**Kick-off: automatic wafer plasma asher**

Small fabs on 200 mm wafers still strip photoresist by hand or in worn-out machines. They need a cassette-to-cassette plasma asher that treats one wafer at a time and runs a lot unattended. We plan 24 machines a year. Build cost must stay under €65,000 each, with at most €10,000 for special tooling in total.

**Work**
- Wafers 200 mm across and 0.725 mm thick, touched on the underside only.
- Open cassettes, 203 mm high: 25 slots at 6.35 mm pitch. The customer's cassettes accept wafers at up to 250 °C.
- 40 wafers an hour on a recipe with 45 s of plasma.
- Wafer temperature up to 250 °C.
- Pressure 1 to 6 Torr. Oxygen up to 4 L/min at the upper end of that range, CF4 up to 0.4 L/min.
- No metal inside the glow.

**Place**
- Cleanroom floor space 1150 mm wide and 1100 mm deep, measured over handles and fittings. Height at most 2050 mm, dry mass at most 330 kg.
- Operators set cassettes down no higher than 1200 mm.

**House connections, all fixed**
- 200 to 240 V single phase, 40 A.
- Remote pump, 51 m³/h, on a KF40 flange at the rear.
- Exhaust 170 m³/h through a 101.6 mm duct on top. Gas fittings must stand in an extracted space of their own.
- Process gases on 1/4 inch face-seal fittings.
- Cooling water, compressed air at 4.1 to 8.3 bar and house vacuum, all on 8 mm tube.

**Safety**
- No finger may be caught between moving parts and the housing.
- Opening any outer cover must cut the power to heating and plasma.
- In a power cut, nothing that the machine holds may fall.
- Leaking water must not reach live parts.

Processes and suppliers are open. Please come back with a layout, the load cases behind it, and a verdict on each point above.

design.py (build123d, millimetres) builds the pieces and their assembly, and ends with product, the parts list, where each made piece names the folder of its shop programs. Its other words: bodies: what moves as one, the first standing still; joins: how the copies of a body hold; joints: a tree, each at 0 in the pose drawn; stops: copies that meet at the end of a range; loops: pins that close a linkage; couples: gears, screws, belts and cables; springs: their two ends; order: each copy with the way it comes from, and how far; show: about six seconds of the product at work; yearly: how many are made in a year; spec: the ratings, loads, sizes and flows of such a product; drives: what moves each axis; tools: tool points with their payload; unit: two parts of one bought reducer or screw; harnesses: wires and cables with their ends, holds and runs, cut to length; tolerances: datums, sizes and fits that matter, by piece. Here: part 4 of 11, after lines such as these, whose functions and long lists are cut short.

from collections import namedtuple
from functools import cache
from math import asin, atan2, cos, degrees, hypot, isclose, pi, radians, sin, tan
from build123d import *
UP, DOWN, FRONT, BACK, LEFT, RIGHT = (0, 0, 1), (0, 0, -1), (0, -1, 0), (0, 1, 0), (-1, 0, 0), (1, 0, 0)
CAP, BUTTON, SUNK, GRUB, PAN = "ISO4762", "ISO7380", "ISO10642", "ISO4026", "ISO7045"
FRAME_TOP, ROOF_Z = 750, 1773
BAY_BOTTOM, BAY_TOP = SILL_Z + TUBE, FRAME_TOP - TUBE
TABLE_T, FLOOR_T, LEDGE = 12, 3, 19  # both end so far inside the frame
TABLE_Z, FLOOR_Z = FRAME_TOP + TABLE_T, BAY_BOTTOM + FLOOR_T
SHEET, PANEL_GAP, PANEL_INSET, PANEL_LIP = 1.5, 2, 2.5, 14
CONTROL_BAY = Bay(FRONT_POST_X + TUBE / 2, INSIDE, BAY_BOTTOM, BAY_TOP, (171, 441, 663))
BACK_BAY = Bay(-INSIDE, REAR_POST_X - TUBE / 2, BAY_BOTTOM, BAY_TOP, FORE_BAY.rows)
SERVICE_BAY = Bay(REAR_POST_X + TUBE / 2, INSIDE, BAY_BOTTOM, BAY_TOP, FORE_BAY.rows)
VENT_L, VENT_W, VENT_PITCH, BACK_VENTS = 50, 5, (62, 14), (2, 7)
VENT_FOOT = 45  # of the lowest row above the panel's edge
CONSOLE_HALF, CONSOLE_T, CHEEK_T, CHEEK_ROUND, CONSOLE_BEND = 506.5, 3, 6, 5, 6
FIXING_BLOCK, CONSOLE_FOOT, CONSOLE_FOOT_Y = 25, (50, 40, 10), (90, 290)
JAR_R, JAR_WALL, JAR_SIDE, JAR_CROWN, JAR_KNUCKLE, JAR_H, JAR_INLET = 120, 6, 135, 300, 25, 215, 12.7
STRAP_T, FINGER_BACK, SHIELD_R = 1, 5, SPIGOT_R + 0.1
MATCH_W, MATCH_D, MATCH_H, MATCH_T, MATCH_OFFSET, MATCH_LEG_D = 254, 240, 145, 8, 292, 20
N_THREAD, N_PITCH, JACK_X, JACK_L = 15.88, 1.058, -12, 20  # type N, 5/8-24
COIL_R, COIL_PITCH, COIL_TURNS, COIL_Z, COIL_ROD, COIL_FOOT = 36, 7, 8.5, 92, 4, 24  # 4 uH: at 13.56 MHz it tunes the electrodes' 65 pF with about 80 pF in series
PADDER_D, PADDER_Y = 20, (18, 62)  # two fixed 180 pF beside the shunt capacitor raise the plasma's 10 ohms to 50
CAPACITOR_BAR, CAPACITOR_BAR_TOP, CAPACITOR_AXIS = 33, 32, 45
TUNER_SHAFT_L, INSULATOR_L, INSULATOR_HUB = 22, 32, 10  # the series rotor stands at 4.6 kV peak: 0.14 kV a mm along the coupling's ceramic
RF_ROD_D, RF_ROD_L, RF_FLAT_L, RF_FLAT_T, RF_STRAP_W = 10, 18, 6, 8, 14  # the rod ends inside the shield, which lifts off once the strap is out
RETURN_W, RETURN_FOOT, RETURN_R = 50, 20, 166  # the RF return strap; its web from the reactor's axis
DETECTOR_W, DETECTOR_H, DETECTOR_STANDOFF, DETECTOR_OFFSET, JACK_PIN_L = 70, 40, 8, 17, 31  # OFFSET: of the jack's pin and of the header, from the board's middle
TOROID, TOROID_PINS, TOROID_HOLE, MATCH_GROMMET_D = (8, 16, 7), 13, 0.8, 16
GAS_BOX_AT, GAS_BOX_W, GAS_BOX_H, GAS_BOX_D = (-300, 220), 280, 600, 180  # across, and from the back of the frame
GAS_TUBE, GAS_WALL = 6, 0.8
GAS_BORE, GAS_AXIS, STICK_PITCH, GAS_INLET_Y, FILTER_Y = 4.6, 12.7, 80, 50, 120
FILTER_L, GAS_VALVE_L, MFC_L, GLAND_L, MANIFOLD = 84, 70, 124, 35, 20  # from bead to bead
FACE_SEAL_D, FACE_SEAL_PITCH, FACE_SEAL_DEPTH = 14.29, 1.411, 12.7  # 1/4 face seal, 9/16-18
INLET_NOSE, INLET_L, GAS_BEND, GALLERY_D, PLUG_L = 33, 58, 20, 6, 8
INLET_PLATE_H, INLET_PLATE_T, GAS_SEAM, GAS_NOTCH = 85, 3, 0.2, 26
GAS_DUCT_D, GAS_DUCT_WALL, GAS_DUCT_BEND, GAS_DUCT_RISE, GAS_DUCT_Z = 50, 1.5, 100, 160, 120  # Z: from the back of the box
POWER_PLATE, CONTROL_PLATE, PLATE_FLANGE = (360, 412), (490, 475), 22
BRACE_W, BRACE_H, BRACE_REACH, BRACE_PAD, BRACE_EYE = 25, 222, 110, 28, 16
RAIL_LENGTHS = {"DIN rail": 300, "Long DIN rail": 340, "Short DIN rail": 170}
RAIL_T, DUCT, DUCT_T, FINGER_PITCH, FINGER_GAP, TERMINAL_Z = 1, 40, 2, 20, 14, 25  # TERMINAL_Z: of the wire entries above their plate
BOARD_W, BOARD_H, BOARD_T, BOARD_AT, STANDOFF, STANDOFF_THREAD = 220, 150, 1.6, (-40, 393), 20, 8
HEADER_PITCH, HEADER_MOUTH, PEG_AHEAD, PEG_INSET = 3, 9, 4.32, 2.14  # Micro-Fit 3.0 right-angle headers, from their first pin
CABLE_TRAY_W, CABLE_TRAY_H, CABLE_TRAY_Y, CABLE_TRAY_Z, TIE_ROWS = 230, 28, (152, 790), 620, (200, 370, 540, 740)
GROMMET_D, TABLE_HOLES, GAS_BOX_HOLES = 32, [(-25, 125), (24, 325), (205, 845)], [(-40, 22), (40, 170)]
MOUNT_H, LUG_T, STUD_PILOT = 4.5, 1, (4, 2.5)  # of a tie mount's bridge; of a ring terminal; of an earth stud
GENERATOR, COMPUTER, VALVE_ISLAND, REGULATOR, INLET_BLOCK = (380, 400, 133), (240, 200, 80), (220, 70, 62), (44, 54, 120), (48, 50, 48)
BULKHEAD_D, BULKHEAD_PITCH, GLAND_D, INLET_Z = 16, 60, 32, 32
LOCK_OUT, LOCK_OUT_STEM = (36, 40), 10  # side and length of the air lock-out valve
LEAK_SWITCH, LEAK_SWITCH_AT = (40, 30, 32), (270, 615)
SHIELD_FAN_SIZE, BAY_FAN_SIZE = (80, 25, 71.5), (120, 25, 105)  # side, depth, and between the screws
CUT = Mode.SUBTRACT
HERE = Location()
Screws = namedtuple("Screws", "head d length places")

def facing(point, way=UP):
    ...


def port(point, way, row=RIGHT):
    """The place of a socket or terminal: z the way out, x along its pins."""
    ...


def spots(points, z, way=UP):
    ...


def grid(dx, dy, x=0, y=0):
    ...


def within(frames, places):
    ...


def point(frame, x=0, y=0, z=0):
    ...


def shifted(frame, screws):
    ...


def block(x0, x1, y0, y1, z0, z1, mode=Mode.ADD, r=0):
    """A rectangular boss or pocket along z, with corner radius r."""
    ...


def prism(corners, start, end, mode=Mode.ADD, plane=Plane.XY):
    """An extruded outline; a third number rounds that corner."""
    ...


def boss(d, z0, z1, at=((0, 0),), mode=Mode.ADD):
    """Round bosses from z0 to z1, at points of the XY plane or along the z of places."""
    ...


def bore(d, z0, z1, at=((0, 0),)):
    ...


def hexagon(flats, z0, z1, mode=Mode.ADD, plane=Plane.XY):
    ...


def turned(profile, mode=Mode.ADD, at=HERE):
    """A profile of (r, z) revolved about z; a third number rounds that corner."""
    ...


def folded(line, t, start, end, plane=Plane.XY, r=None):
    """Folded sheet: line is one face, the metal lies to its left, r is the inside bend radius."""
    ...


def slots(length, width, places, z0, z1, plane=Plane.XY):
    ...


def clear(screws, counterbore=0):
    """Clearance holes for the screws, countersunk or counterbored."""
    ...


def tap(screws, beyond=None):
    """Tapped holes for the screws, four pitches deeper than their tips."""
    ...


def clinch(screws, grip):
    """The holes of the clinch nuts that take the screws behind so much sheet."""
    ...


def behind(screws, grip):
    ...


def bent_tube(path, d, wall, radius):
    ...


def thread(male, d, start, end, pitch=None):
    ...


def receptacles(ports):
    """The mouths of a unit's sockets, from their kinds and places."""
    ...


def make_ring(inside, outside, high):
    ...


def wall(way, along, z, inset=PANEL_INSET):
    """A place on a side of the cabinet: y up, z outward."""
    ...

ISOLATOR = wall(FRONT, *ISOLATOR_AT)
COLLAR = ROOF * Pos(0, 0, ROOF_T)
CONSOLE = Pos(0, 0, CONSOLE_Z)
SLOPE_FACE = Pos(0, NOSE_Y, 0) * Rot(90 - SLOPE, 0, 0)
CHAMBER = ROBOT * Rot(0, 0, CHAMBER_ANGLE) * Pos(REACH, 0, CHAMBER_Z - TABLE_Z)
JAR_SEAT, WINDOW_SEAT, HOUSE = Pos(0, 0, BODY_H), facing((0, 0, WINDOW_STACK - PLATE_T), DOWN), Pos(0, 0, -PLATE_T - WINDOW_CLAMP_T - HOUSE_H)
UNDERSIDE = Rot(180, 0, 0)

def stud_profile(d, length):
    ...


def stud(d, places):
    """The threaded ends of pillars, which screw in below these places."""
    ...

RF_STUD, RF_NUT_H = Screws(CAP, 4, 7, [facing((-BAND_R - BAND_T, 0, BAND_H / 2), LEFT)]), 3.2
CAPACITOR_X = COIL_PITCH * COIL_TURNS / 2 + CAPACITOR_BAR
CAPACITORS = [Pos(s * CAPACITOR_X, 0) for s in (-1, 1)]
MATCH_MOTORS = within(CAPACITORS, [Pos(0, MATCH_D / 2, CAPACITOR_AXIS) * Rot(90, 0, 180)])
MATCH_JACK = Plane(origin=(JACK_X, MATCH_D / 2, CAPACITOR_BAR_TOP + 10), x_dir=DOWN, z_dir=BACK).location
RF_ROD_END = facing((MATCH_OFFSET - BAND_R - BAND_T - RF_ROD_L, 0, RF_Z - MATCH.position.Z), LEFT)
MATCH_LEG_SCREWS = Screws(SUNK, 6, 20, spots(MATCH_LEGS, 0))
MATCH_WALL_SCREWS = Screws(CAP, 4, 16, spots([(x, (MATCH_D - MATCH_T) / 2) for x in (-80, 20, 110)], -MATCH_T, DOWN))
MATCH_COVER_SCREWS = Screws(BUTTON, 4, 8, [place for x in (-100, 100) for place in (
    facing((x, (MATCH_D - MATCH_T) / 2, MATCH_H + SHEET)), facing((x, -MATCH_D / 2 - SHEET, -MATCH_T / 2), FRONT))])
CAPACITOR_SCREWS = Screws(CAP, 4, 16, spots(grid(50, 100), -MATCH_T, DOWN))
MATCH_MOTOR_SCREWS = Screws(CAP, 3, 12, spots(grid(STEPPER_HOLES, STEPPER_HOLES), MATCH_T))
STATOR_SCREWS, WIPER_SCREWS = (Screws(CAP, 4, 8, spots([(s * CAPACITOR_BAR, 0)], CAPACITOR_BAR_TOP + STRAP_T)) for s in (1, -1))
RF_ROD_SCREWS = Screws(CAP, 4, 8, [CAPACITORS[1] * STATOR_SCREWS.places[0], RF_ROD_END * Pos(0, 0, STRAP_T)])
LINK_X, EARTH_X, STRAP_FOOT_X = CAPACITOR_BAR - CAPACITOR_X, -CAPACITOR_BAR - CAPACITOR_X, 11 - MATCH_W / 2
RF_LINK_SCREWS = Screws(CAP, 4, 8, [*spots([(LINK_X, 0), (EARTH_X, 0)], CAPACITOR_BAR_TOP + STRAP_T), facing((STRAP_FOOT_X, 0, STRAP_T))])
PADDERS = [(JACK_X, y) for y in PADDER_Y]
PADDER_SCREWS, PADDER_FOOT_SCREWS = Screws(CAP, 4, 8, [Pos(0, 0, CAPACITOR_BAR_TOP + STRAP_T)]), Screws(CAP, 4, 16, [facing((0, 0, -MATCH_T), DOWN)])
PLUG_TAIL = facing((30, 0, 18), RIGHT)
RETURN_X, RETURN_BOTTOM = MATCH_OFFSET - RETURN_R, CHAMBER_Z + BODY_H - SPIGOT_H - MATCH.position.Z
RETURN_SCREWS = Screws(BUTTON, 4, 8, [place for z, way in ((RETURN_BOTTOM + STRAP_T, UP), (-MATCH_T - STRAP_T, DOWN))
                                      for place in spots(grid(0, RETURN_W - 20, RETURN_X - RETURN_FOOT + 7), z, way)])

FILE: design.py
DETECTOR = port((JACK_X + DETECTOR_OFFSET, MATCH_D / 2 - MATCH_T - DETECTOR_STANDOFF, MATCH_JACK.position.Z), FRONT)
DETECTOR_HOLES, TOROID_AT, MATCH_GROMMET = grid(DETECTOR_W - 8, DETECTOR_H - 8), Pos(-DETECTOR_OFFSET, 0), point(DETECTOR, DETECTOR_OFFSET, 0, 5)[:2]
DETECTOR_SCREWS, DETECTOR_STUDS = Screws(CAP, 3, 6, spots(DETECTOR_HOLES, BOARD_T)), Screws(CAP, 3, 5, spots(DETECTOR_HOLES, -DETECTOR_STANDOFF))


@cache
def make_match_base():
    with BuildPart() as base:
        block(-MATCH_W / 2, MATCH_W / 2, -MATCH_D / 2, MATCH_D / 2, -MATCH_T, 0)
        clear(MATCH_LEG_SCREWS)
        clear(MATCH_WALL_SCREWS)
        tap(MATCH_COVER_SCREWS)
        tap(RF_LINK_SCREWS)
        tap(RETURN_SCREWS)
        bore(MATCH_GROMMET_D, -MATCH_T, 0, [MATCH_GROMMET])
        for spot in PADDERS:
            clear(shifted(Pos(*spot), PADDER_FOOT_SCREWS))
        for place in CAPACITORS:
            clear(shifted(place, CAPACITOR_SCREWS))
    return base.part


@cache
def make_match_wall():
    with BuildPart() as end:
        prism([(-MATCH_W / 2, 0), (MATCH_W / 2, 0), (MATCH_W / 2, MATCH_H, 3), (-MATCH_W / 2, MATCH_H, 3)], -MATCH_D / 2, MATCH_T - MATCH_D / 2, plane=Plane.XZ)
        bore(22.1, 0, MATCH_T, MATCH_MOTORS)
        bore(N_THREAD, -MATCH_T, 0, [MATCH_JACK])  # 5/8-24 for the type N jack
        tap(MATCH_WALL_SCREWS)
        tap(shifted(DETECTOR, DETECTOR_STUDS), MATCH_T)
        tap(MATCH_COVER_SCREWS)
        for place in MATCH_MOTORS:
            clear(shifted(place, MATCH_MOTOR_SCREWS))
    return end.part


@cache
def make_match_cover():
    half, front, top, relief = MATCH_W / 2 + SHEET, -MATCH_D / 2 - SHEET, MATCH_H + SHEET, 2 * SHEET + 0.2
    with BuildPart() as cover:
        folded([(half, -MATCH_T), (half, top), (-half, top), (-half, -MATCH_T)], SHEET, -MATCH_D / 2, -front - relief, Plane.XZ)
        folded([(0, top), (front, top), (front, -MATCH_T)], SHEET, relief - half, half - relief, Plane.YZ)
        prism([(-18, -MATCH_T), (18, -MATCH_T), (18, 52, 17), (-18, 52, 17)], half - SHEET, half, CUT, Plane.YZ)
        slots(VENT_L, VENT_W, [(i * VENT_PITCH[0], j * VENT_PITCH[1]) for i in (-1, 0, 1) for j in range(-3, 4)], MATCH_H, top)
        clear(MATCH_COVER_SCREWS)
    return cover.part


@cache
def make_capacitor_frame():
    half = CAPACITOR_BAR + 6
    with BuildPart() as frame:
        for s in (-1, 1):
            block(-half, half, 50 * s - 5, 50 * s + 5, 0, CAPACITOR_AXIS + 15)
        block(-10, 10, -45, 45, 0, 5)
        bore(8.06, -55, 55, [facing((0, 0, CAPACITOR_AXIS), BACK)])
        tap(CAPACITOR_SCREWS, 1)
    return frame.part


def terminal_bar(side, screws):
    block(side * CAPACITOR_BAR - 6, side * CAPACITOR_BAR + 6, -45, 45, CAPACITOR_BAR_TOP - 12, CAPACITOR_BAR_TOP)
    bore(COIL_ROD + 0.1, COIL_FOOT, CAPACITOR_BAR_TOP, [(side * CAPACITOR_BAR, -side * COIL_R)])
    tap(screws, 1)


@cache
def make_capacitor_stator():  # its plates hang on one bar only, 3 or more from all that belongs to the rotor; fewer are drawn than it has
    with BuildPart() as stator:
        terminal_bar(1, STATOR_SCREWS)
        with Locations(*[(3, y, CAPACITOR_AXIS - 18) for y in range(-40, 41, 8)]):
            Box(50, 1, 20)
    return stator.part


@cache
def make_capacitor_wiper():
    """The rotor's terminal: a bar with two fingers that bear on the hub."""
    hub = CAPACITOR_AXIS + 5
    with BuildPart() as wiper:
        terminal_bar(-1, WIPER_SCREWS)
        for y in (-44.8, 43.6):
            prism([(-CAPACITOR_BAR - 2, CAPACITOR_BAR_TOP), (2 - CAPACITOR_BAR, CAPACITOR_BAR_TOP), (2 - CAPACITOR_BAR, hub, 3), (4, hub), (4, hub + 4), (-CAPACITOR_BAR - 2, hub + 4, 7)], y, y + 1.2, plane=Plane.XZ)
    return wiper.part


@cache
def make_capacitor_rotor():
    axis = [facing((0, 0, CAPACITOR_AXIS), BACK)]
    with BuildPart() as rotor:
        boss(50, -0.5, 0.5, within(axis, [Pos(0, 0, y) for y in range(-36, 37, 8)]))
        block(-26, 0, -45, 45, 0, 2 * CAPACITOR_AXIS, CUT)
        boss(8, -55, MATCH_D / 2 - TUNER_SHAFT_L - INSULATOR_L, axis)
        boss(10, -44.9, 44.9, axis)
    return rotor.part


@cache
def make_insulating_coupling():
    """A solid ceramic rod between two clamp hubs with rounded edges."""
    half = [(0, 0), (4, 0), (4, -INSULATOR_HUB), (9.5, -INSULATOR_HUB, 2), (9.5, 0, 2), (6, 0)]
    with BuildPart() as coupling:
        turned(half + [(r, INSULATOR_L - z, *corner) for r, z, *corner in half[::-1]])
    return coupling.part


@cache
def make_fixed_capacitor():
    half = [(0, 0), (5, 0), (5, 6), (PADDER_D / 2, 6, 3)]
    with BuildPart() as capacitor:
        turned(half + [(r, CAPACITOR_BAR_TOP - z, *corner) for r, z, *corner in half[::-1]])
        tap(PADDER_SCREWS, 1)
        tap(PADDER_FOOT_SCREWS, 1)
    return capacitor.part


@cache
def make_match_coil():
    length = COIL_PITCH * COIL_TURNS
    with BuildPart() as coil:
        with BuildLine(mode=Mode.PRIVATE) as centre:
            Helix(COIL_PITCH, length, COIL_R)
        turns = Plane(origin=(-length / 2, 0, COIL_Z), x_dir=FRONT, z_dir=RIGHT).location * centre.edge().mirror(Plane.XZ)
        with BuildSketch(Plane(origin=turns @ 0, z_dir=UP)):
            Circle(COIL_ROD / 2)
        sweep(path=turns, is_frenet=True)
        boss(COIL_ROD, COIL_FOOT, COIL_Z, [(-length / 2, -COIL_R), (length / 2, COIL_R)])
    return coil.part


@cache
def make_rf_rod():
    with BuildPart() as rod:
        turned([*stud_profile(*RF_STUD[1:3]), (RF_ROD_D / 2, 0), (RF_ROD_D / 2, RF_ROD_L), (0, RF_ROD_L)])
        with Locations(*spots(grid(RF_ROD_D + RF_FLAT_T, 0), RF_ROD_L)):  # spanner flats
            Box(RF_ROD_D, RF_ROD_D, 2 * RF_FLAT_L, mode=CUT)
        bore(RF_ROD_SCREWS.d, RF_ROD_L - 3 * RF_ROD_SCREWS.d, RF_ROD_L)
    return rod.part


@cache
def make_rf_strap():
    """Soft copper, from the series capacitor's stator to the rod."""
    (x, _, z), bar = point(RF_ROD_END), CAPACITOR_X + CAPACITOR_BAR
    with BuildPart() as strap:
        folded([(bar - 4.5, CAPACITOR_BAR_TOP), (bar + 10, CAPACITOR_BAR_TOP), (x, z - 9), (x, z + 6)], STRAP_T, -RF_STRAP_W / 2, RF_STRAP_W / 2, Plane.XZ)
        clear(RF_ROD_SCREWS)
    return strap.part


@cache
def make_rf_link():
    """From the jack's pin to the live terminal of the shunt capacitor."""
    tab = MATCH_D / 2 - JACK_PIN_L + 3
    with BuildPart() as link:
        folded([(30, CAPACITOR_BAR_TOP), (tab, CAPACITOR_BAR_TOP), (tab, CAPACITOR_BAR_TOP + 15)], STRAP_T, JACK_X - 5, JACK_X + 5, Plane.YZ)
        prism([(JACK_X - 5, 30), (JACK_X - 5, 5, 3), (LINK_X - 4.5, 5, 2), (LINK_X - 4.5, -5, 2), (JACK_X + 5, -5, 10), (JACK_X + 5, 30)], CAPACITOR_BAR_TOP, CAPACITOR_BAR_TOP + STRAP_T)
        bore(3.1, -JACK_PIN_L, 0, [MATCH_JACK])
        clear(RF_LINK_SCREWS)
        for spot in PADDERS:
            clear(shifted(Pos(*spot), PADDER_SCREWS))
    return link.part


@cache
def make_rf_earth_strap():
    leg = EARTH_X - 10
    with BuildPart() as strap:
        folded([(STRAP_FOOT_X - 6, 0), (leg, 0), (leg, CAPACITOR_BAR_TOP), (EARTH_X + 4.5, CAPACITOR_BAR_TOP)], STRAP_T, -10, 10, Plane.XZ)
        clear(RF_LINK_SCREWS)
    return strap.part


@cache
def make_rf_return_strap():
    """The short, wide way back from the chamber body to the matching box."""
    toe = RETURN_X - RETURN_FOOT
    with BuildPart() as strap:
        folded([(toe, RETURN_BOTTOM), (RETURN_X, RETURN_BOTTOM), (RETURN_X, -MATCH_T), (toe, -MATCH_T)], STRAP_T, -RETURN_W / 2, RETURN_W / 2, Plane.XZ)
        clear(RETURN_SCREWS)
    return strap.part


@cache
def make_detector_board():
    """Compares the RF voltage and current on the jack's pin, which passes through it, and so steers the two capacitors."""
    with BuildPart() as board:
        with BuildSketch():
            RectangleRounded(DETECTOR_W, DETECTOR_H, 3)
        extrude(amount=BOARD_T)
        bore(3.2, 0, BOARD_T, DETECTOR_HOLES)
        bore(TOROID[0], 0, BOARD_T, [TOROID_AT])
        bore(TOROID_HOLE, 0, BOARD_T, grid(0, TOROID_PINS, -DETECTOR_OFFSET))
    return board.part


@cache
def make_current_transformer():
    with BuildPart() as toroid:
        add(make_ring(*TOROID))
        fillet(toroid.edges().group_by(Axis.Z)[-1], 1.5)
        boss(TOROID_HOLE - 0.2, -BOARD_T - 1, 0, grid(0, TOROID_PINS))
    return toroid.part


@cache
def make_rf_jack():
    with BuildPart() as jack:
        boss(N_THREAD, -12, JACK_L)
        hexagon(20, 0, 4)
        boss(3, -JACK_PIN_L, -12)
        turned([(1.5, 10.8), (4.1, 10.8), (4.1, JACK_L), (0, JACK_L), (0, 16), (1.5, 16)], CUT)
    return jack.part


@cache
def make_rf_plug():
    with BuildPart() as plug:
        turned([(0, 0), (N_THREAD / 2, 0), (N_THREAD / 2, -9), (10.5, -9), (10.5, 9), (0, 9)])
        block(-8, 8, -8, 8, 9, 27)
        boss(14, -22, 0, [PLUG_TAIL])
    return plug.part


# Gas box

GAS_BOX = wall(BACK, GAS_BOX_AT[0], TABLE_Z, GAS_BOX_AT[1])
STICKS = [Pos(k * STICK_PITCH, FILTER_Y, GAS_AXIS) * Rot(-90, 0, 0) for k in (-1, 0, 1)]  # z along the flow, y toward the back of the box
GAS_VALVES = [Pos(0, 0, FILTER_L + GAS_VALVE_L / 2 + k * (GAS_VALVE_L + MFC_L)) for k in (0, 1)]
MFC = Pos(0, 0, FILTER_L + GAS_VALVE_L + MFC_L / 2)
STICK_L = FILTER_L + 2 * GAS_VALVE_L + MFC_L
GAS_MANIFOLD = GAS_BOX * STICKS[1] * Pos(0, 0, STICK_L + GLAND_L + MANIFOLD / 2)
GAS_OUTLET = GAS_MANIFOLD * Pos(0, 0, MANIFOLD / 2 + GLAND_L)
GAS_INLET = Pos(0, GAS_AXIS - GAS_BOX_D - INLET_NOSE, GAS_INLET_Y - FILTER_Y) * Rot(90, 0, 0)
JAR_TOP, LINE_RISE = point(GAS_OUTLET.inverse() * CHAMBER * JAR_SEAT, z=JAR_H + 10), 85
INLET_PATH = [(0, 0, -GLAND_L), (0, 0, GAS_INLET_Y - FILTER_Y), point(GAS_INLET, z=-INLET_L)]
LINE_PATH = [(0, 0, GLAND_L), (0, 0, LINE_RISE), (*JAR_TOP[:2], LINE_RISE), JAR_TOP]
MANIFOLD_HALF, GALLERY_END, MANIFOLD_PLUG = STICK_PITCH + 15, STICK_PITCH + 4, (GALLERY_D - 0.02, PLUG_L)
INLET_PILLARS, COVER_PILLARS = ([spot for y in rows for spot in grid(GAS_BOX_W - 30, 0, 0, y)] for rows in ([GAS_INLET_Y], [INLET_PLATE_H + 25, GAS_BOX_H - 30]))
GAS_PILLARS = INLET_PILLARS + COVER_PILLARS
GAS_DUCT, GAS_DUCT_HOLE = Pos(*point(GAS_BOX, 0, GAS_BOX_H, GAS_DUCT_Z)), GAS_DUCT_D + 5
GAS_DUCT_END = Vector(point(GAS_DUCT.inverse() * COLLAR, z=15))
GAS_DUCT_PATH = [(0, 0, -15), (0, 0, GAS_DUCT_RISE), tuple(GAS_DUCT_END - Vector(0, 0, GAS_DUCT_RISE + 15)), tuple(GAS_DUCT_END)]
GAS_BOX_SCREWS = Screws(PAN, 6, 10, [facing((x, SHEET, z), BACK) for x, z in grid(STICK_PITCH, 90, 0, GAS_BOX_D / 2 + 10)])
GAS_BOX_BLOCKS = [Pos(*point(GAS_BOX, -s * GAS_BOX_W / 2, 0, GAS_BOX_D - 50)) * Rot(0, 0, 90 + 90 * s) for s in (-1, 1)]
GAS_BLOCK_SCREWS = Screws(BUTTON, 5, 10, within(GAS_BOX_BLOCKS, [facing((SHEET, 0, FIXING_BLOCK / 2), RIGHT)]))
GAS_VALVE_SCREWS = Screws(BUTTON, 4, 6, [facing((x, GAS_AXIS + SHEET, x), BACK) for x in (-9, 9)])
MFC_SCREWS = Screws(BUTTON, 4, 6, [facing((-9 * s, GAS_AXIS + SHEET, 34.5 * s), BACK) for s in (-1, 1)])  # MFC foot, 69 x 18
GAS_PILLAR_SCREWS = Screws(BUTTON, 5, 10, spots(GAS_PILLARS, -SHEET, DOWN))
PILOT_PORT, PURGE_ACTUATOR, MFC_PORTS = facing((0, -80, 0), FRONT), Pos(0, 0, -14), {"D-sub 9": port((0, -116, 0), FRONT)}
DRAUGHT_SWITCH, DRAUGHT_LEAD = port((100, 170, -SHEET), DOWN), facing((0, 25, 18), BACK)
GAS_COVER_SCREWS = Screws(BUTTON, 5, 10, spots(COVER_PILLARS, GAS_BOX_D + SHEET))
INLET_PLATE_SCREWS = Screws(BUTTON, 5, 10, spots(INLET_PILLARS, GAS_BOX_D + INLET_PLATE_T))


def ends(length):
    return [side * Pos(0, 0, length / 2) for side in (HERE, UNDERSIDE)]


def male_end(at, length, nose=15.7):
    """A 1/4 face seal male end, its bead at the place, facing +z."""
    turned([(0, -length), (5, -length), (5, -nose), (FACE_SEAL_D / 2, -nose), (FACE_SEAL_D / 2, -4.8), (6.1, -4.8), (6.1, -0.4), (4.5, -0.4), (4.1, 0), (3.75, 0), (3.35, -0.4), (0, -0.4)], at=at)
    hexagon(19, -nose - 5, -nose, plane=Plane(at))


def female_end(at, length):
    """A 1/4 face seal gland with its gasket and nut, the gasket's face at the place, facing +z."""
    boss(8.9, -length, 0, [at])
    hexagon(19.05, FACE_SEAL_DEPTH - 20.6, FACE_SEAL_DEPTH, plane=Plane(at))
    bore(FACE_SEAL_D, 0, FACE_SEAL_DEPTH, [at])


def face_seals(is_male, places):
    return [thread(is_male, FACE_SEAL_D, point(at, z=-15.7 if is_male else FACE_SEAL_DEPTH), point(at, z=-4.8 if is_male else 0), FACE_SEAL_PITCH) for at in places]


@cache
def make_gas_box():
    half, relief = GAS_BOX_W / 2, 2 * SHEET + 0.2
    with BuildPart() as box:
        folded([(-half, GAS_BOX_D), (-half, -SHEET), (half, -SHEET), (half, GAS_BOX_D)], SHEET, relief - GAS_BOX_H, -relief, Plane.XZ)
        folded([(0, GAS_BOX_D), (0, -SHEET), (GAS_BOX_H, -SHEET), (GAS_BOX_H, GAS_BOX_D)], SHEET, relief - half, half - relief, Plane.YZ)
        for x, y in ((-half, 0), (half - SHEET, GAS_BOX_H - SHEET)):  # closed corners
            block(x, x + SHEET, 0, GAS_BOX_H, relief, GAS_BOX_D)
            block(SHEET + GAS_SEAM - half, half - SHEET - GAS_SEAM, y, y + SHEET, relief, GAS_BOX_D)
        prism([(-GAS_NOTCH / 2, -SHEET), (GAS_NOTCH / 2, -SHEET), (GAS_NOTCH / 2, GAS_NOTCH, 10), (-GAS_NOTCH / 2, GAS_NOTCH, 10)], -GAS_BOX_H, 6 - GAS_BOX_H, CUT, Plane.XZ)  # for the gas line
        bore(GAS_DUCT_HOLE, -SHEET, 0, [GAS_BOX.inverse() * GAS_DUCT])
        bore(GROMMET_D, -SHEET, 0, GAS_BOX_HOLES)
        bore(BULKHEAD_D + 0.5, -SHEET, 0, [DRAUGHT_SWITCH])
        clear(GAS_BOX_SCREWS)
        clear(shifted(GAS_BOX.inverse(), GAS_BLOCK_SCREWS))
        clear(GAS_PILLAR_SCREWS)
        clear(MFC_SCREWS._replace(places=within(within(STICKS, [MFC]), MFC_SCREWS.places)))
        clear(GAS_VALVE_SCREWS._replace(places=within(within(STICKS, GAS_VALVES), GAS_VALVE_SCREWS.places)))
    return box.part


@cache
def make_gas_box_cover():
    with BuildPart() as cover:
        block(-GAS_BOX_W / 2, GAS_BOX_W / 2, INLET_PLATE_H + 0.5, GAS_BOX_H, GAS_BOX_D, GAS_BOX_D + SHEET, r=1.5)
        clear(GAS_COVER_SCREWS)
    return cover.part


@cache
def make_inlet_plate():
    """Carries the house's gas connections, and stays on while the box is open."""
    with BuildPart() as plate:
        block(-GAS_BOX_W / 2, GAS_BOX_W / 2, 0.5, INLET_PLATE_H, GAS_BOX_D, GAS_BOX_D + INLET_PLATE_T, r=1.5)
        bore(15, GAS_BOX_D, GAS_BOX_D + INLET_PLATE_T, [(k * STICK_PITCH, GAS_INLET_Y) for k in (-1, 0, 1)])
        clear(INLET_PLATE_SCREWS)
    return plate.part


@cache
def make_gas_box_duct():
    with BuildPart() as tube:
        bent_tube(GAS_DUCT_PATH, GAS_DUCT_D, GAS_DUCT_WALL, GAS_DUCT_BEND)
    return tube.part


@cache
def make_gas_filter():
    with BuildPart() as unit:
        boss(20, -20, 20)
        for end in ends(FILTER_L):
            male_end(end, 25)
        bore(GAS_BORE, -FILTER_L, FILTER_L)
    return unit.part


@cache
def make_gas_valve():  # drawn open, without its diaphragm
    with BuildPart() as valve:
        block(-14, 14, -14, GAS_AXIS, -14, 14)
        turned([(0, 14), (11, 14), (11, 30), (17, 30), (17, 68, 2), (4, 68), (4, 80), (0, 80)], at=facing((0, 0, 0), FRONT))
        for end in ends(GAS_VALVE_L):
            female_end(end, 22)
        bore(GAS_BORE, -GAS_VALVE_L, GAS_VALVE_L)
        tap(GAS_VALVE_SCREWS, 1)
    return valve.part


def flow_body():
    block(-14, 14, -GAS_AXIS, GAS_AXIS, -40, 40)
    for end in ends(MFC_L):
        male_end(end, 25)
    bore(GAS_BORE, -MFC_L, MFC_L)
    tap(MFC_SCREWS, 1)


@cache
def make_flow_controller():
    with BuildPart() as controller:
        flow_body()
        block(-13, 13, -110, -GAS_AXIS, -38, 38, r=2)
        block(-12.5, 12.5, -116, -110, -7, 7)
        receptacles(MFC_PORTS)
    return controller.part


@cache
def make_purge_valve():
    with BuildPart() as valve:
        flow_body()
        turned([(0, GAS_AXIS), (11, GAS_AXIS), (11, 30), (17, 30), (17, 68, 2), (4, 68), (4, 80), (0, 80)], at=PURGE_ACTUATOR * facing((0, 0, 0), FRONT))
        boss(12, GAS_AXIS, 48, [facing((0, 0, 22), FRONT)])
    return valve.part


@cache
def make_draught_switch():
    with BuildPart() as switch:
        turned([(0, 0), (2, 0), (2, -12), (BULKHEAD_D / 2, -12), (BULKHEAD_D / 2, 0), (12, 0), (12, 6), (25, 6), (25, 30, 4), (0, 30)])
    return switch.part


@cache
def make_male_gland(length=GLAND_L, nose=15.7):
    with BuildPart() as gland:
        male_end(HERE, length, nose)
        bore(GAS_BORE, -length, 0)
    return gland.part


@cache
def make_female_gland():
    with BuildPart() as gland:
        female_end(HERE, GLAND_L)
        bore(GAS_BORE, -GLAND_L, 0)
    return gland.part


@cache
def make_gas_inlet_tube():
    with BuildPart() as tube:
        bent_tube(INLET_PATH, GAS_TUBE, GAS_WALL, GAS_BEND)
    return tube.part


@cache
def make_gas_manifold():
    with BuildPart() as manifold:
        block(-MANIFOLD_HALF, MANIFOLD_HALF, -MANIFOLD / 2, MANIFOLD / 2, -MANIFOLD / 2, MANIFOLD / 2)
        bore(GALLERY_D, -MANIFOLD_HALF, GALLERY_END, [facing((0, 0, 0), RIGHT)])
        bore(GAS_BORE, -MANIFOLD / 2, 0, [(k * STICK_PITCH, 0) for k in (-1, 0, 1)])
        bore(GAS_BORE, 0, MANIFOLD / 2)
    return manifold.part


@cache
def make_gas_line():
    with BuildPart() as tube:
        bent_tube(LINE_PATH, GAS_TUBE, GAS_WALL, GAS_BEND)
    return tube.part


# Electrics and services

POWER = wall(FRONT, -285, FLOOR_Z, 105)
CONTROL = wall(FRONT, (CONTROL_BAY.start + CONTROL_BAY.end) / 2, FLOOR_Z, 145)
ISOLATOR_X, ISOLATOR_Y, _ = point(POWER.inverse() * ISOLATOR)
RAILS = [("DIN rail", POWER, -30, ISOLATOR_Y), ("DIN rail", POWER, -30, 128), ("Long DIN rail", CONTROL, -20, 158), ("Short DIN rail", CONTROL, 158, 365)]

# Clip-on gear: its size, the terminals on each side, its rail, and where each copy stands across the plate
Unit = namedtuple("Unit", "w h deep poles rail across")
UNITS = {
    "Isolator switch": Unit(36, 80, 62, 2, 0, [ISOLATOR_X]),
    "Main breaker": Unit(36, 84, 70, 2, 0, [-96]),
    "Line filter": Unit(42, 84, 74, 2, 0, [-56]),
    "Mains block": Unit(39, 84, 60, 4, 0, [-6, 94]),
    "Main contactor": Unit(60, 84, 74, 6, 0, [44]),
    "Branch breaker": Unit(36, 84, 70, 2, 1, [-156, -116]),
    "Control breaker": Unit(36, 84, 70, 2, 1, [-76, -36]),
    "Heater contactor": Unit(27, 84, 70, 4, 1, [-3]),
    "Lamp relay": Unit(44, 84, 74, 4, 1, [35]),
    "Earth terminal strip": Unit(50, 60, 52, 5, 1, [84]),
    "Control transformer": Unit(72, 90, 68, 4, 2, [-145]),
    "Safety relay": Unit(45, 84, 90, 10, 2, [-86]),
    "Power supply": Unit(85, 125, 125, 8, 2, [-20]),
    "Distribution block": Unit(62, 70, 60, 10, 2, [54]),
    "Temperature controller": Unit(45, 100, 100, 6, 2, [108]),
    "Stepper drive": Unit(29, 110, 90, 4, 3, [100 + 30 * k for k in range(5)]),
}
DRIVE_PORTS = {"Micro-Fit 2x5": port((0, UNITS["Stepper drive"].h / 2, 50), BACK)}
END_STOP_W = 6

# Wiring ducts of a plate: the middle and length of the level ones, their heights, and where the riser stands
Trunking = namedtuple("Trunking", "plate middle length rows riser")
POWER_DUCTS, CONTROL_DUCTS = Trunking(POWER, -16, 300, (48, 208, 388), 154), Trunking(CONTROL, 20, 440, (48, 268), -220)

BOARD, BOARD_HOLES = CONTROL * Pos(*BOARD_AT, STANDOFF), grid(BOARD_W - 12, BOARD_H - 12) + grid(0, 112, 9)
BOARD_SCREWS, STANDOFF_STUDS = Screws(CAP, 3, 6, spots(BOARD_HOLES, BOARD_T)), Screws(CAP, 3, 5, spots(BOARD_HOLES, -STANDOFF))
PLATE_FOOT_SCREWS = Screws(BUTTON, 6, 12, [facing((x, -FLOOR_T, 20), FRONT) for x in (-110, 0, 110)])
BRACES = [plate * Pos(*spot) for plate, span in ((POWER, 240), (CONTROL, 340)) for spot in grid(span, 0)]
BRACE_SCREWS, BRACE_FOOT_SCREWS = Screws(BUTTON, 5, 10, [Pos(0, BRACE_H + BRACE_EYE)]), Screws(BUTTON, 5, 10, [facing((0, FLOOR_T, -BRACE_REACH - BRACE_EYE), BACK)])

# Connectors of the control board: where each stands on the upper (1) or lower (-1) edge, and the nets of each cable on it, pin by pin
Plug = namedtuple("Plug", "x edge cables")
FEED, SCREW_PLUGS = ("+24VF", "GND"), ("J9", "J10", "J13")
VALVES = "PURGE", "N2_IN", "N2_OUT", "CF4_IN", "CF4_OUT", "O2_IN", "O2_OUT", "DOOR", "PINS", "PUMP", "GAUGE", "SUCTION"
COILS = "DOOR_BACK", "PINS_BACK", *VALVES  # door and pins have a coil for each way; with neither on, all ports are shut and the cylinder stands
LIMITS = "SEND_LOW", "SEND_HIGH", "RECV_LOW", "RECV_HIGH", "ROBOT_LOW"
PANEL_NETS = "LAMP1", "LAMP2", "LAMP3", "LAMP4", "LAMP5", "STOP", "SPARE"
PLUGS = {
    "J1": Plug(-82, 1, [*[(FEED[0], net) for net in LIMITS], (*FEED, "SEND_CASSETTE"), (*FEED, "RECV_CASSETTE")]),
    "J2": Plug(-56, 1, [(*FEED, "RF_ON", "RF_SET", "RF_FWD", "RF_REFL")]),
    "J3": Plug(-30, 1, [(*FEED, "WAFER_HELD", *COILS)]),
    "J4": Plug(-2, 1, [(*FEED, "O2_SET", "O2_FLOW"), (*FEED, "CF4_SET", "CF4_FLOW"), (FEED[0], "DRAUGHT")]),
    "J5": Plug(22, 1, [*[(f"{axis}_A", f"{axis}_B", "+5V", f"{axis}_POS", "GND") for axis in ("LOAD", "TUNE")], ("+5V", "GND", "MAGNITUDE", "PHASE")]),
    "J6": Plug(49, 1, [(FEED[0], "FAN"), (*FEED, "GLOW"), (FEED[0], "PINS_UP", "PINS_DOWN"), (FEED[0], "DOOR_SHUT", "DOOR_OPEN"), (FEED[0], "VENTED")]),
    "J7": Plug(73, 1, [(*FEED, "THROTTLE_SET", "THROTTLE_POS"), (*FEED, "PRESSURE", "GND"), (FEED[0], "WATER")]),
    "J8": Plug(92, 1, [("RS232_TX", "RS232_RX", "GND")]),
    "J9": Plug(50, -1, [("+24V", "GND")]),
    "J10": Plug(70, -1, [("BUS_A", "BUS_B", "GND")]),
    "J11": Plug(-70, -1, [(*PANEL_NETS, FEED[0])]),
    "J13": Plug(-30, -1, [(FEED[0], "COOLING")]),
}

CABLE_TRAY = Pos(BOARD.position.X, 0, CABLE_TRAY_Z)
HANGERS = [(s * (CABLE_TRAY_W / 2 - 10), y) for s in (-1, 1) for y in (CABLE_TRAY_Y[0] + 13, CABLE_TRAY_Y[1] - 13)]
HANGER_STUDS, HANGER_SCREWS = stud(6, within([CABLE_TRAY], spots(HANGERS, FRAME_TOP - CABLE_TRAY_Z, DOWN))), Screws(BUTTON, 6, 12, spots(HANGERS, -SHEET, DOWN))
BULKHEADS = [wall(BACK, SERVICE_BAY.end - BULKHEAD_PITCH * (k + 1), 330) for k in range(4)]  # water in and out, away from the mains; house vacuum, air
WET_BULKHEADS = within(BULKHEADS[:2], [Pos(0, 0, -SHEET)])  # their nuts also hold the splash guard
SPLASH_GUARD, LOCK_OUT_KNOB = WET_BULKHEADS[0] * Pos(BULKHEAD_PITCH / 2, 0), port((0, LOCK_OUT[0] / 2, LOCK_OUT[1] / 2), BACK)
BULKHEAD_TAIL, FLOW_SWITCH = facing((0, 0, -16), DOWN), WET_BULKHEADS[1] * port((0, 0, -7), DOWN)
FLOW_INLET, FLOW_LEAD = Pos(0, 0, 55), facing((0, -19, 28), FRONT)
WATER_VALVE, WATER_VALVE_LEAD = WET_BULKHEADS[0] * port((0, 0, -7), DOWN), facing((-14, -32, 26), LEFT)
LEAK_LEADS = [facing((s * LEAK_SWITCH[0] / 2, 0, LEAK_SWITCH[2] - 7), (s, 0, 0)) for s in (-1, 1)]
BAY_FAN = wall(BACK, (BACK_BAY.start + BACK_BAY.end) / 2, BAY_BOTTOM + PANEL_GAP + VENT_FOOT + (BACK_VENTS[1] - 1) * VENT_PITCH[1] / 2) * port((0, 0, -SHEET), DOWN)
BAY_FAN_TABS = port((-BAY_FAN_SIZE[0] / 2, -40, BAY_FAN_SIZE[1] / 2), LEFT, BACK)
MAINS_GLAND = wall(BACK, SERVICE_BAY.start + 70, FLOOR_Z + INLET_Z)
GENERATOR_AT, ISLAND_AT = Pos(-205, 605, FLOOR_Z) * Rot(0, 0, -90), Pos(-300, 500, TABLE_Z)
COMPUTER_AT, REGULATOR_AT, INLET_AT = (Pos(x, y, FLOOR_Z) for x, y in ((285, 480), (362, 720), (MAINS_GLAND.position.X, 790)))
GENERATOR_MAINS, GENERATOR_JACK = port((150, GENERATOR[1] / 2 + 10, 40), BACK), port((-165, GENERATOR[1] / 2, 95), BACK, UP)
GENERATOR_PORTS, GENERATOR_WATER = {"D-sub 9": port((85, GENERATOR[1] / 2, 95), BACK)}, [port((x, GENERATOR[1] / 2 + 22, 45), BACK) for x in (-120, -85)]
COMPUTER_PORTS = {kind: port((x, -COMPUTER[1] / 2, 35), FRONT) for kind, x in (("pluggable 5.08 2", -95), ("D-sub 9", -40), ("USB-A", 0), ("HDMI", 30))}
STATION_PITCH = 13
STATIONS_X = [(k - 3.5) * STATION_PITCH for k in range(len(VALVES))]
ISLAND_OUTLETS = {valve: [port((x, VALVE_ISLAND[1] / 2 + 10, z), BACK) for z in (12, 24)[:1 + (valve in ("DOOR", "PINS"))]] for valve, x in zip(VALVES, STATIONS_X)}
ISLAND_INLETS, ISLAND_PORTS = [port((x, VALVE_ISLAND[1] / 2 + 10, 27), BACK) for x in (-97, -73)], {"D-sub 25": port((-85, VALVE_ISLAND[1] / 2, 52), BACK)}
LOWER_INTERLOCKS = [wall(way, along, FLOOR_Z) for way, along in ((FRONT, -455), (FRONT, 260), (BACK, 80), (LEFT, 320), (RIGHT, 320), (LEFT, 435), (RIGHT, 435), (BACK, 195))]
HOOD_INTERLOCKS = [wall(way, along, TABLE_Z) for way, along in ((LEFT, 655), (RIGHT, 620), (BACK, 95))]
INTERLOCK_SCREWS, INTERLOCK_TERMINALS = Screws(CAP, 3, 30, [facing((x, 24, -45), BACK) for x in (-10, 10)]), port((0, 14, -60), DOWN)
INDICATOR_INTERLOCK = wall(FRONT, -250, FRAME_TOP - STANDOFF) * Rot(0, 0, 180)  # hangs under the table
INTERLOCK_STUDS = Screws(CAP, 3, 5, [facing((*point(INDICATOR_INTERLOCK * place)[:2], FRAME_TOP), DOWN) for place in INTERLOCK_SCREWS.places])

# Earth points: z off the metal, x the way the wire leaves
Bond = namedtuple("Bond", "way along inset row")  # of a panel to the floor
BONDS = {"Power panel-1": Bond(FRONT, -290, 45, RIGHT), "Service panel-1": Bond(BACK, 335, 55, LEFT), "Control panel-1": Bond(FRONT, 100, 50, RIGHT), "Back panel-1": Bond(BACK, -425, 36, LEFT),
         **{f"{panel}-{k}": Bond(way, along, 40, row) for panel, along in (("Fore side panel", 275), ("Aft side panel", 620)) for k, way, row in ((1, LEFT, RIGHT), (2, RIGHT, LEFT))}}
TABLE_EARTHS = [port((-190, 45, FRAME_TOP), DOWN, BACK), port((-320, 65, FRAME_TOP), DOWN), port((-170, 80, TABLE_Z), UP)]
FLOOR_EARTHS = [*[wall(bond.way, bond.along, FLOOR_Z, bond.inset) * port((0, 0, 0), BACK, bond.row) for bond in BONDS.values()], port((-150, 45, FLOOR_Z), UP)]
PANEL_EARTHS = [*[wall(bond.way, bond.along, 210) * port((0, 0, -SHEET), DOWN, bond.row) for bond in BONDS.values()], wall(FRONT, -320, 675) * port((0, 0, -SHEET), DOWN)]
CONSOLE_EARTH = CONSOLE * SLOPE_FACE * port((-170, 80, -CONSOLE_T), DOWN)


def foot_screws(size):
    return Screws(BUTTON, 5, 10, spots(grid(size[0] + 16, size[1] - 24), 3))


def din_rail_screws(name):
    return Screws(BUTTON, 5, 8, spots(grid(RAIL_LENGTHS[name] - 40, 0), RAIL_T))


def duct_screws(length):
    return Screws(BUTTON, 4, 8, spots(grid(length - 100, 0), DUCT_T))


def level_ducts(ducts):
    return [ducts.plate * Pos(ducts.middle, y) for y in ducts.rows]


def riser_place(ducts):
    """y points at the level ducts."""
    return ducts.plate * Pos(ducts.riser, (ducts.rows[0] + ducts.rows[-1]) / 2) * Rot(0, 0, 90 if ducts.riser > ducts.middle else -90)


def riser_length(ducts):
    return ducts.rows[-1] - ducts.rows[0] + DUCT


CASES = [(GENERATOR_AT, foot_screws(GENERATOR)), (COMPUTER_AT, foot_screws(COMPUTER)), (REGULATOR_AT, foot_screws(REGULATOR)), (INLET_AT, foot_screws(INLET_BLOCK))]
UNIT_SCREWS = Screws(BUTTON, 5, 10, [frame * place for frame, screws in [*CASES, (ISLAND_AT, foot_screws(VALVE_ISLAND))] for place in screws.places])
FLOOR_NUTS = behind(UNIT_SCREWS._replace(places=UNIT_SCREWS.places[:-4] + within(BRACES, BRACE_FOOT_SCREWS.places)), 2 * FLOOR_T)
DIN_RAIL_SCREWS = Screws(BUTTON, 5, 8, [plate * Pos(x, y) * place for name, plate, x, y in RAILS for place in din_rail_screws(name).places])
DUCT_SCREWS = Screws(BUTTON, 4, 8, [place for ducts in (POWER_DUCTS, CONTROL_DUCTS) for place in (
    *within(level_ducts(ducts), duct_screws(ducts.length).places), *within([riser_place(ducts)], duct_screws(riser_length(ducts)).places))])


def mounting_plate(size, frame):
    """An upright plate with a foot and two stiffening flanges."""
    half, relief = size[0] / 2, 2 * FLOOR_T + 0.5
    folded([(half, -PLATE_FLANGE), (half, 0), (-half, 0), (-half, -PLATE_FLANGE)], FLOOR_T, -size[1], -relief, Plane.XZ)
    folded([(0, 32), (0, -FLOOR_T), (size[1], -FLOOR_T)], FLOOR_T, relief - half, half - relief, Plane.YZ)
    clinch(PLATE_FOOT_SCREWS, 2 * FLOOR_T)
    clinch(shifted(frame.inverse(), DIN_RAIL_SCREWS), RAIL_T + FLOOR_T)
    clinch(shifted(frame.inverse(), DUCT_SCREWS), DUCT_T + FLOOR_T)
    for place in BRACES:
        clear(shifted(frame.inverse() * place, BRACE_SCREWS))


@cache
def make_plate_brace():
    with BuildPart() as brace:
        folded([(BRACE_H + BRACE_PAD, -FLOOR_T), (BRACE_H, -FLOOR_T), (0, -BRACE_REACH), (0, -BRACE_REACH - BRACE_PAD)], FLOOR_T, -BRACE_W / 2, BRACE_W / 2, Plane.YZ)
        clinch(BRACE_SCREWS, 2 * FLOOR_T)
        clear(BRACE_FOOT_SCREWS)
    return brace.part


@cache
def make_power_plate():
    with BuildPart() as plate:
        mounting_plate(POWER_PLATE, POWER)
    return plate.part


@cache
def make_control_plate():
    with BuildPart() as plate:
        mounting_plate(CONTROL_PLATE, CONTROL)
        tap(shifted(CONTROL.inverse() * BOARD, STANDOFF_STUDS))
    return plate.part


@cache
def make_din_rail(name):
    half = [(13.5, 0), (13.5, 6.5), (17.5, 6.5), (17.5, 7.5), (12.5, 7.5), (12.5, RAIL_T)]
    with BuildPart() as rail:
        symmetric_bar(half, RAIL_LENGTHS[name])
        clear(din_rail_screws(name))
    return rail.part


def symmetric_bar(half, length):
    """A section along x, from the half of it on +y."""
    prism(half + [(-y, z) for y, z in half[::-1]], -length / 2, length / 2, plane=Plane.YZ)


RAIL_CLIP = [(17.5, 7.5), (17.5, 6.5), (16.8, 6.5), (16.8, 4)]


def pole_place(unit, side, pole):
    """The wire entry of a terminal, counted from the left on the upper (1) or lower (-1) side."""
    return port((unit.w * ((pole - 0.5) / unit.poles - 0.5), side * unit.h / 2, TERMINAL_Z), (0, side, 0))


@cache
def make_rail_unit(name):
    """Switchgear that clips on a 35 mm rail, with a row of screw terminals on each shoulder."""
    w, h, deep, poles, *_ = unit = UNITS[name]
    entries = [pole_place(unit, side, k + 1) for k in range(poles) for side in (-1, 1)]
    with BuildPart() as gear:
        symmetric_bar([*RAIL_CLIP, (h / 2, 4), (h / 2, deep - 18), (h / 2 - 16, deep - 18), (h / 2 - 16, deep)], w)
        bore(4, deep - 22, deep - 18, [point(entry, z=-8)[:2] for entry in entries])
        bore(min(w / poles - 2, 7), -10, 0, entries)
        if name.endswith("breaker"):
            block(2 - w / 2, w / 2 - 2, 2, 9, deep, deep + 7, r=1)
        elif name == "Isolator switch":
            bore(8.6, deep - 22, deep)
        elif name == "Stepper drive":
            receptacles(DRIVE_PORTS)
    return gear.part


@cache
def make_end_stop():
    with BuildPart() as stop:
        symmetric_bar([*RAIL_CLIP, (24, 4), (24, 22), (14, 35)], END_STOP_W)
    return stop.part


def slotted_duct(length):
    half = DUCT / 2
    symmetric_bar([(half, 0), (half, DUCT - 7), (half - 1.8, DUCT - 7), (half - 1.8, DUCT - 4.5), (half - 1.2, DUCT - 4.5), (half - 1.2, DUCT - 1.5),
                   (half - 3, DUCT - 1.5), (half - 3, DUCT - 8.5), (half - 1.8, DUCT - 8.5), (half - 1.8, DUCT_T)], length)
    with Locations((0, 0, DUCT)):
        with GridLocations(FINGER_PITCH, 0, length // FINGER_PITCH, 1):
            Box(FINGER_GAP, DUCT, 2 * (DUCT - 8), mode=CUT)
    clear(duct_screws(length))


@cache
def make_duct(length):
    with BuildPart() as duct:
        slotted_duct(length)
    return duct.part


def make_riser(ducts):
    """Its fingers are broken out where the level ducts meet it."""
    with BuildPart() as riser:
        slotted_duct(riser_length(ducts))
        with Locations(*[(point(riser_place(ducts).inverse() * place)[0], DUCT / 2, DUCT) for place in level_ducts(ducts)]):
            Box(DUCT, 8, 2 * (DUCT - 8), mode=CUT)
    return riser.part


@cache
def make_duct_lid(length):
    half = DUCT / 2
    with BuildPart() as lid:
        symmetric_bar([(half - 1.2, DUCT - 1.5), (half - 1.2, DUCT - 4.5), (half - 1.7, DUCT - 4.5), (half - 1.2, DUCT - 6.5), (half - 0.1, DUCT - 6.5), (half - 0.1, DUCT)], length - 1)
    return lid.part


def pins_of(ref):
    return [net for cable in PLUGS[ref].cables for net in cable]


def header_pegs(ref):
    x, edge, _ = PLUGS[ref]
    columns = (len(pins_of(ref)) + 1) // 2
    return grid((HEADER_PITCH * (columns - 1) - 2 * PEG_INSET) * (columns > 3), 0, x, edge * (BOARD_H / 2 - HEADER_MOUTH + PEG_AHEAD))


@cache
def make_control_board():
    with BuildPart() as board:
        with BuildSketch():
            RectangleRounded(BOARD_W, BOARD_H, 3)
        extrude(amount=BOARD_T)
        bore(3.2, 0, BOARD_T, BOARD_HOLES)
        bore(3, 0, BOARD_T, [peg for ref in PLUGS if ref not in SCREW_PLUGS for peg in header_pegs(ref)])
    return board.part


@cache
def make_standoff(high):
    with BuildPart() as standoff:
        hexagon(5.5, 0, high)
        boss(STANDOFF_STUDS.d, -STANDOFF_STUDS.length, 0)
        bore(BOARD_SCREWS.d, max(2, high - STANDOFF_THREAD), high)
    return standoff.part


@cache
def make_cable_tray():
    """Each loom of the board has its lane, with pairs of slots for its ties."""
    half = CABLE_TRAY_W / 2
    with BuildPart() as tray:
        folded([(half, -CABLE_TRAY_H), (half, 0), (-half, 0), (-half, -CABLE_TRAY_H)], SHEET, -CABLE_TRAY_Y[1], -CABLE_TRAY_Y[0], Plane.XZ)
        with BuildSketch():
            with Locations(*[(plug.x, y) for plug in PLUGS.values() if plug.edge > 0 for y in TIE_ROWS]):
                with GridLocations(11, 0, 2, 1):
                    SlotOverall(9, 3, rotation=90)
        extrude(amount=-SHEET, mode=CUT)
        clear(HANGER_SCREWS)
    return tray.part


@cache
def make_tie_mount():
    with BuildPart() as mount:
        block(-9.5, 9.5, -9.5, 9.5, 0, 1.5, r=1.5)
        block(-4, 4, -4, 4, 1.5, MOUNT_H)
        block(-2.2, 2.2, -4, 4, 1.5, MOUNT_H - 1.3, CUT)
    return mount.part


@cache
def make_grommet(length, width, grip):
    """Lines a round hole or a slot in a wall from z = 0 to grip."""
    lip = min(4, width / 8)
    with BuildPart() as grommet:
        for grow, z0, z1, mode in ((lip, -2, 0, Mode.ADD), (0, 0, grip, Mode.ADD), (4, grip, grip + 2, Mode.ADD), (-5, -2, grip + 2, CUT)):
            with BuildSketch(Plane.XY.offset(z0)):
                SlotOverall(length + grow, width + grow) if length > width else Circle((width + grow) / 2)
            extrude(amount=z1 - z0, mode=mode)
    return grommet.part


@cache
def make_earth_stud(pilot=0):
    """pilot: the length of the tip that locates it in a hole."""
    with BuildPart() as earth:
        turned([(0, 0), (5.5, 0), (5.5, LUG_T), (3, LUG_T), (3, 11.5), (2.5, 12), (0, 12)])
        if pilot:
            boss(STUD_PILOT[0], -pilot, 0)
    return earth.part


def flanged_case(size):
    w, d, h = size
    block(-w / 2, w / 2, -d / 2, d / 2, 0, h, r=3)
    block(-w / 2 - 15, w / 2 + 15, -d / 2, d / 2, 0, 3, r=3)
    clear(foot_screws(size))


@cache
def make_rf_generator():
    _, d, h = GENERATOR
    with BuildPart() as generator:
        flanged_case(GENERATOR)
        boss(N_THREAD, 0, JACK_L, [GENERATOR_JACK])
        boss(14, -22, 0, GENERATOR_WATER)
        boss(16, -10, 0, [GENERATOR_MAINS])
        bore(90, -3, 0, [facing((0, d / 2, h / 2), BACK)])
        receptacles(GENERATOR_PORTS)
    return generator.part


@cache
def make_computer():
    w, d, h = COMPUTER
    with BuildPart() as computer:
        flanged_case(COMPUTER)
        with Locations((0, 0, h)):
            with GridLocations(14, 0, w // 14 - 1, 1):
                Box(9, d, 24, mode=CUT)
        receptacles(COMPUTER_PORTS)
    return computer.part


@cache
def make_valve_island():
    _, d, h = VALVE_ISLAND
    with BuildPart() as island:
        flanged_case(VALVE_ISLAND)
        with Locations(*[(x - STATION_PITCH / 2, 0, h) for x in STATIONS_X]):
            Box(1, d, 60, mode=CUT)
        boss(9, -10, 0, [place for outlets in ISLAND_OUTLETS.values() for place in outlets])
        boss(14, -10, 0, ISLAND_INLETS)
        receptacles(ISLAND_PORTS)
    return island.part


REGULATOR_AIR = [facing((s * 38, 0, REGULATOR[2] / 2), (s, 0, 0)) for s in (-1, 1)]


@cache
def make_air_regulator():
    _, d, h = REGULATOR
    with BuildPart() as regulator:
        flanged_case(REGULATOR)
        boss(30, h, h + 30)
        boss(40, 0, 20, [facing((0, d / 2, h - 25), BACK)])
        boss(13, -16, 0, REGULATOR_AIR)
    return regulator.part


INLET_TERMINALS, INLET_PITCH = [port((0, s * INLET_BLOCK[1] / 2, INLET_Z), (0, s, 0)) for s in (1, -1)], 14


@cache
def make_inlet_block():
    entries = within(INLET_TERMINALS, [Pos(k * INLET_PITCH, 0) for k in (-1, 0, 1)])
    with BuildPart() as terminals:
        flanged_case(INLET_BLOCK)
        bore(7, -14, 0, entries)
        bore(7, INLET_BLOCK[2] - 6, INLET_BLOCK[2], [point(entry, z=-10)[:2] for entry in entries])
    return terminals.part


@cache
def make_bulkhead(d, flats, inside):
    with BuildPart() as union:
        boss(d, -16, 24)
        hexagon(flats, 0, 6)
        hexagon(flats, 12, 22)
        bore(inside, -16, 24)
    return union.part


@cache
def make_lock_out_valve():  # drawn open, without its spool
    side, length = LOCK_OUT
    with BuildPart() as valve:
        block(-side / 2, side / 2, -side / 2, side / 2, 0, length, r=3)
        boss(BULKHEAD_D, -16, length + 12)
        bore(6, -16, length + 12)
        bore(LOCK_OUT_STEM + 0.06, -12, 0, [LOCK_OUT_KNOB])
    return valve.part


@cache
def make_lock_out_knob():
    with BuildPart() as knob:
        boss(LOCK_OUT_STEM, -12, 0.2)
        boss(30, 0.2, 7)
        block(-3, 3, -15, 15, 7, 24, r=2)
        bore(7, -3, 3, [facing((0, 0, 16), RIGHT)])  # for a padlock
    return knob.part


@cache
def make_flow_switch():
    with BuildPart() as switch:
        hexagon(22, 0, 42)
        boss(14, -13, 0, [FLOW_INLET])
        boss(10, -9, 0, [FLOW_LEAD])
        bore(BULKHEAD_D, 0, 10)
        bore(6, -50, 0, [FLOW_INLET])
    return switch.part


@cache
def make_water_valve():  # drawn open, without its plunger
    with BuildPart() as valve:
        hexagon(22, 0, 42)
        boss(14, -13, 0, [FLOW_INLET])
        block(-14, 14, -46, -10, 12, 40, r=3)
        bore(BULKHEAD_D, 0, 10)
        bore(6, -50, 0, [FLOW_INLET])
    return valve.part
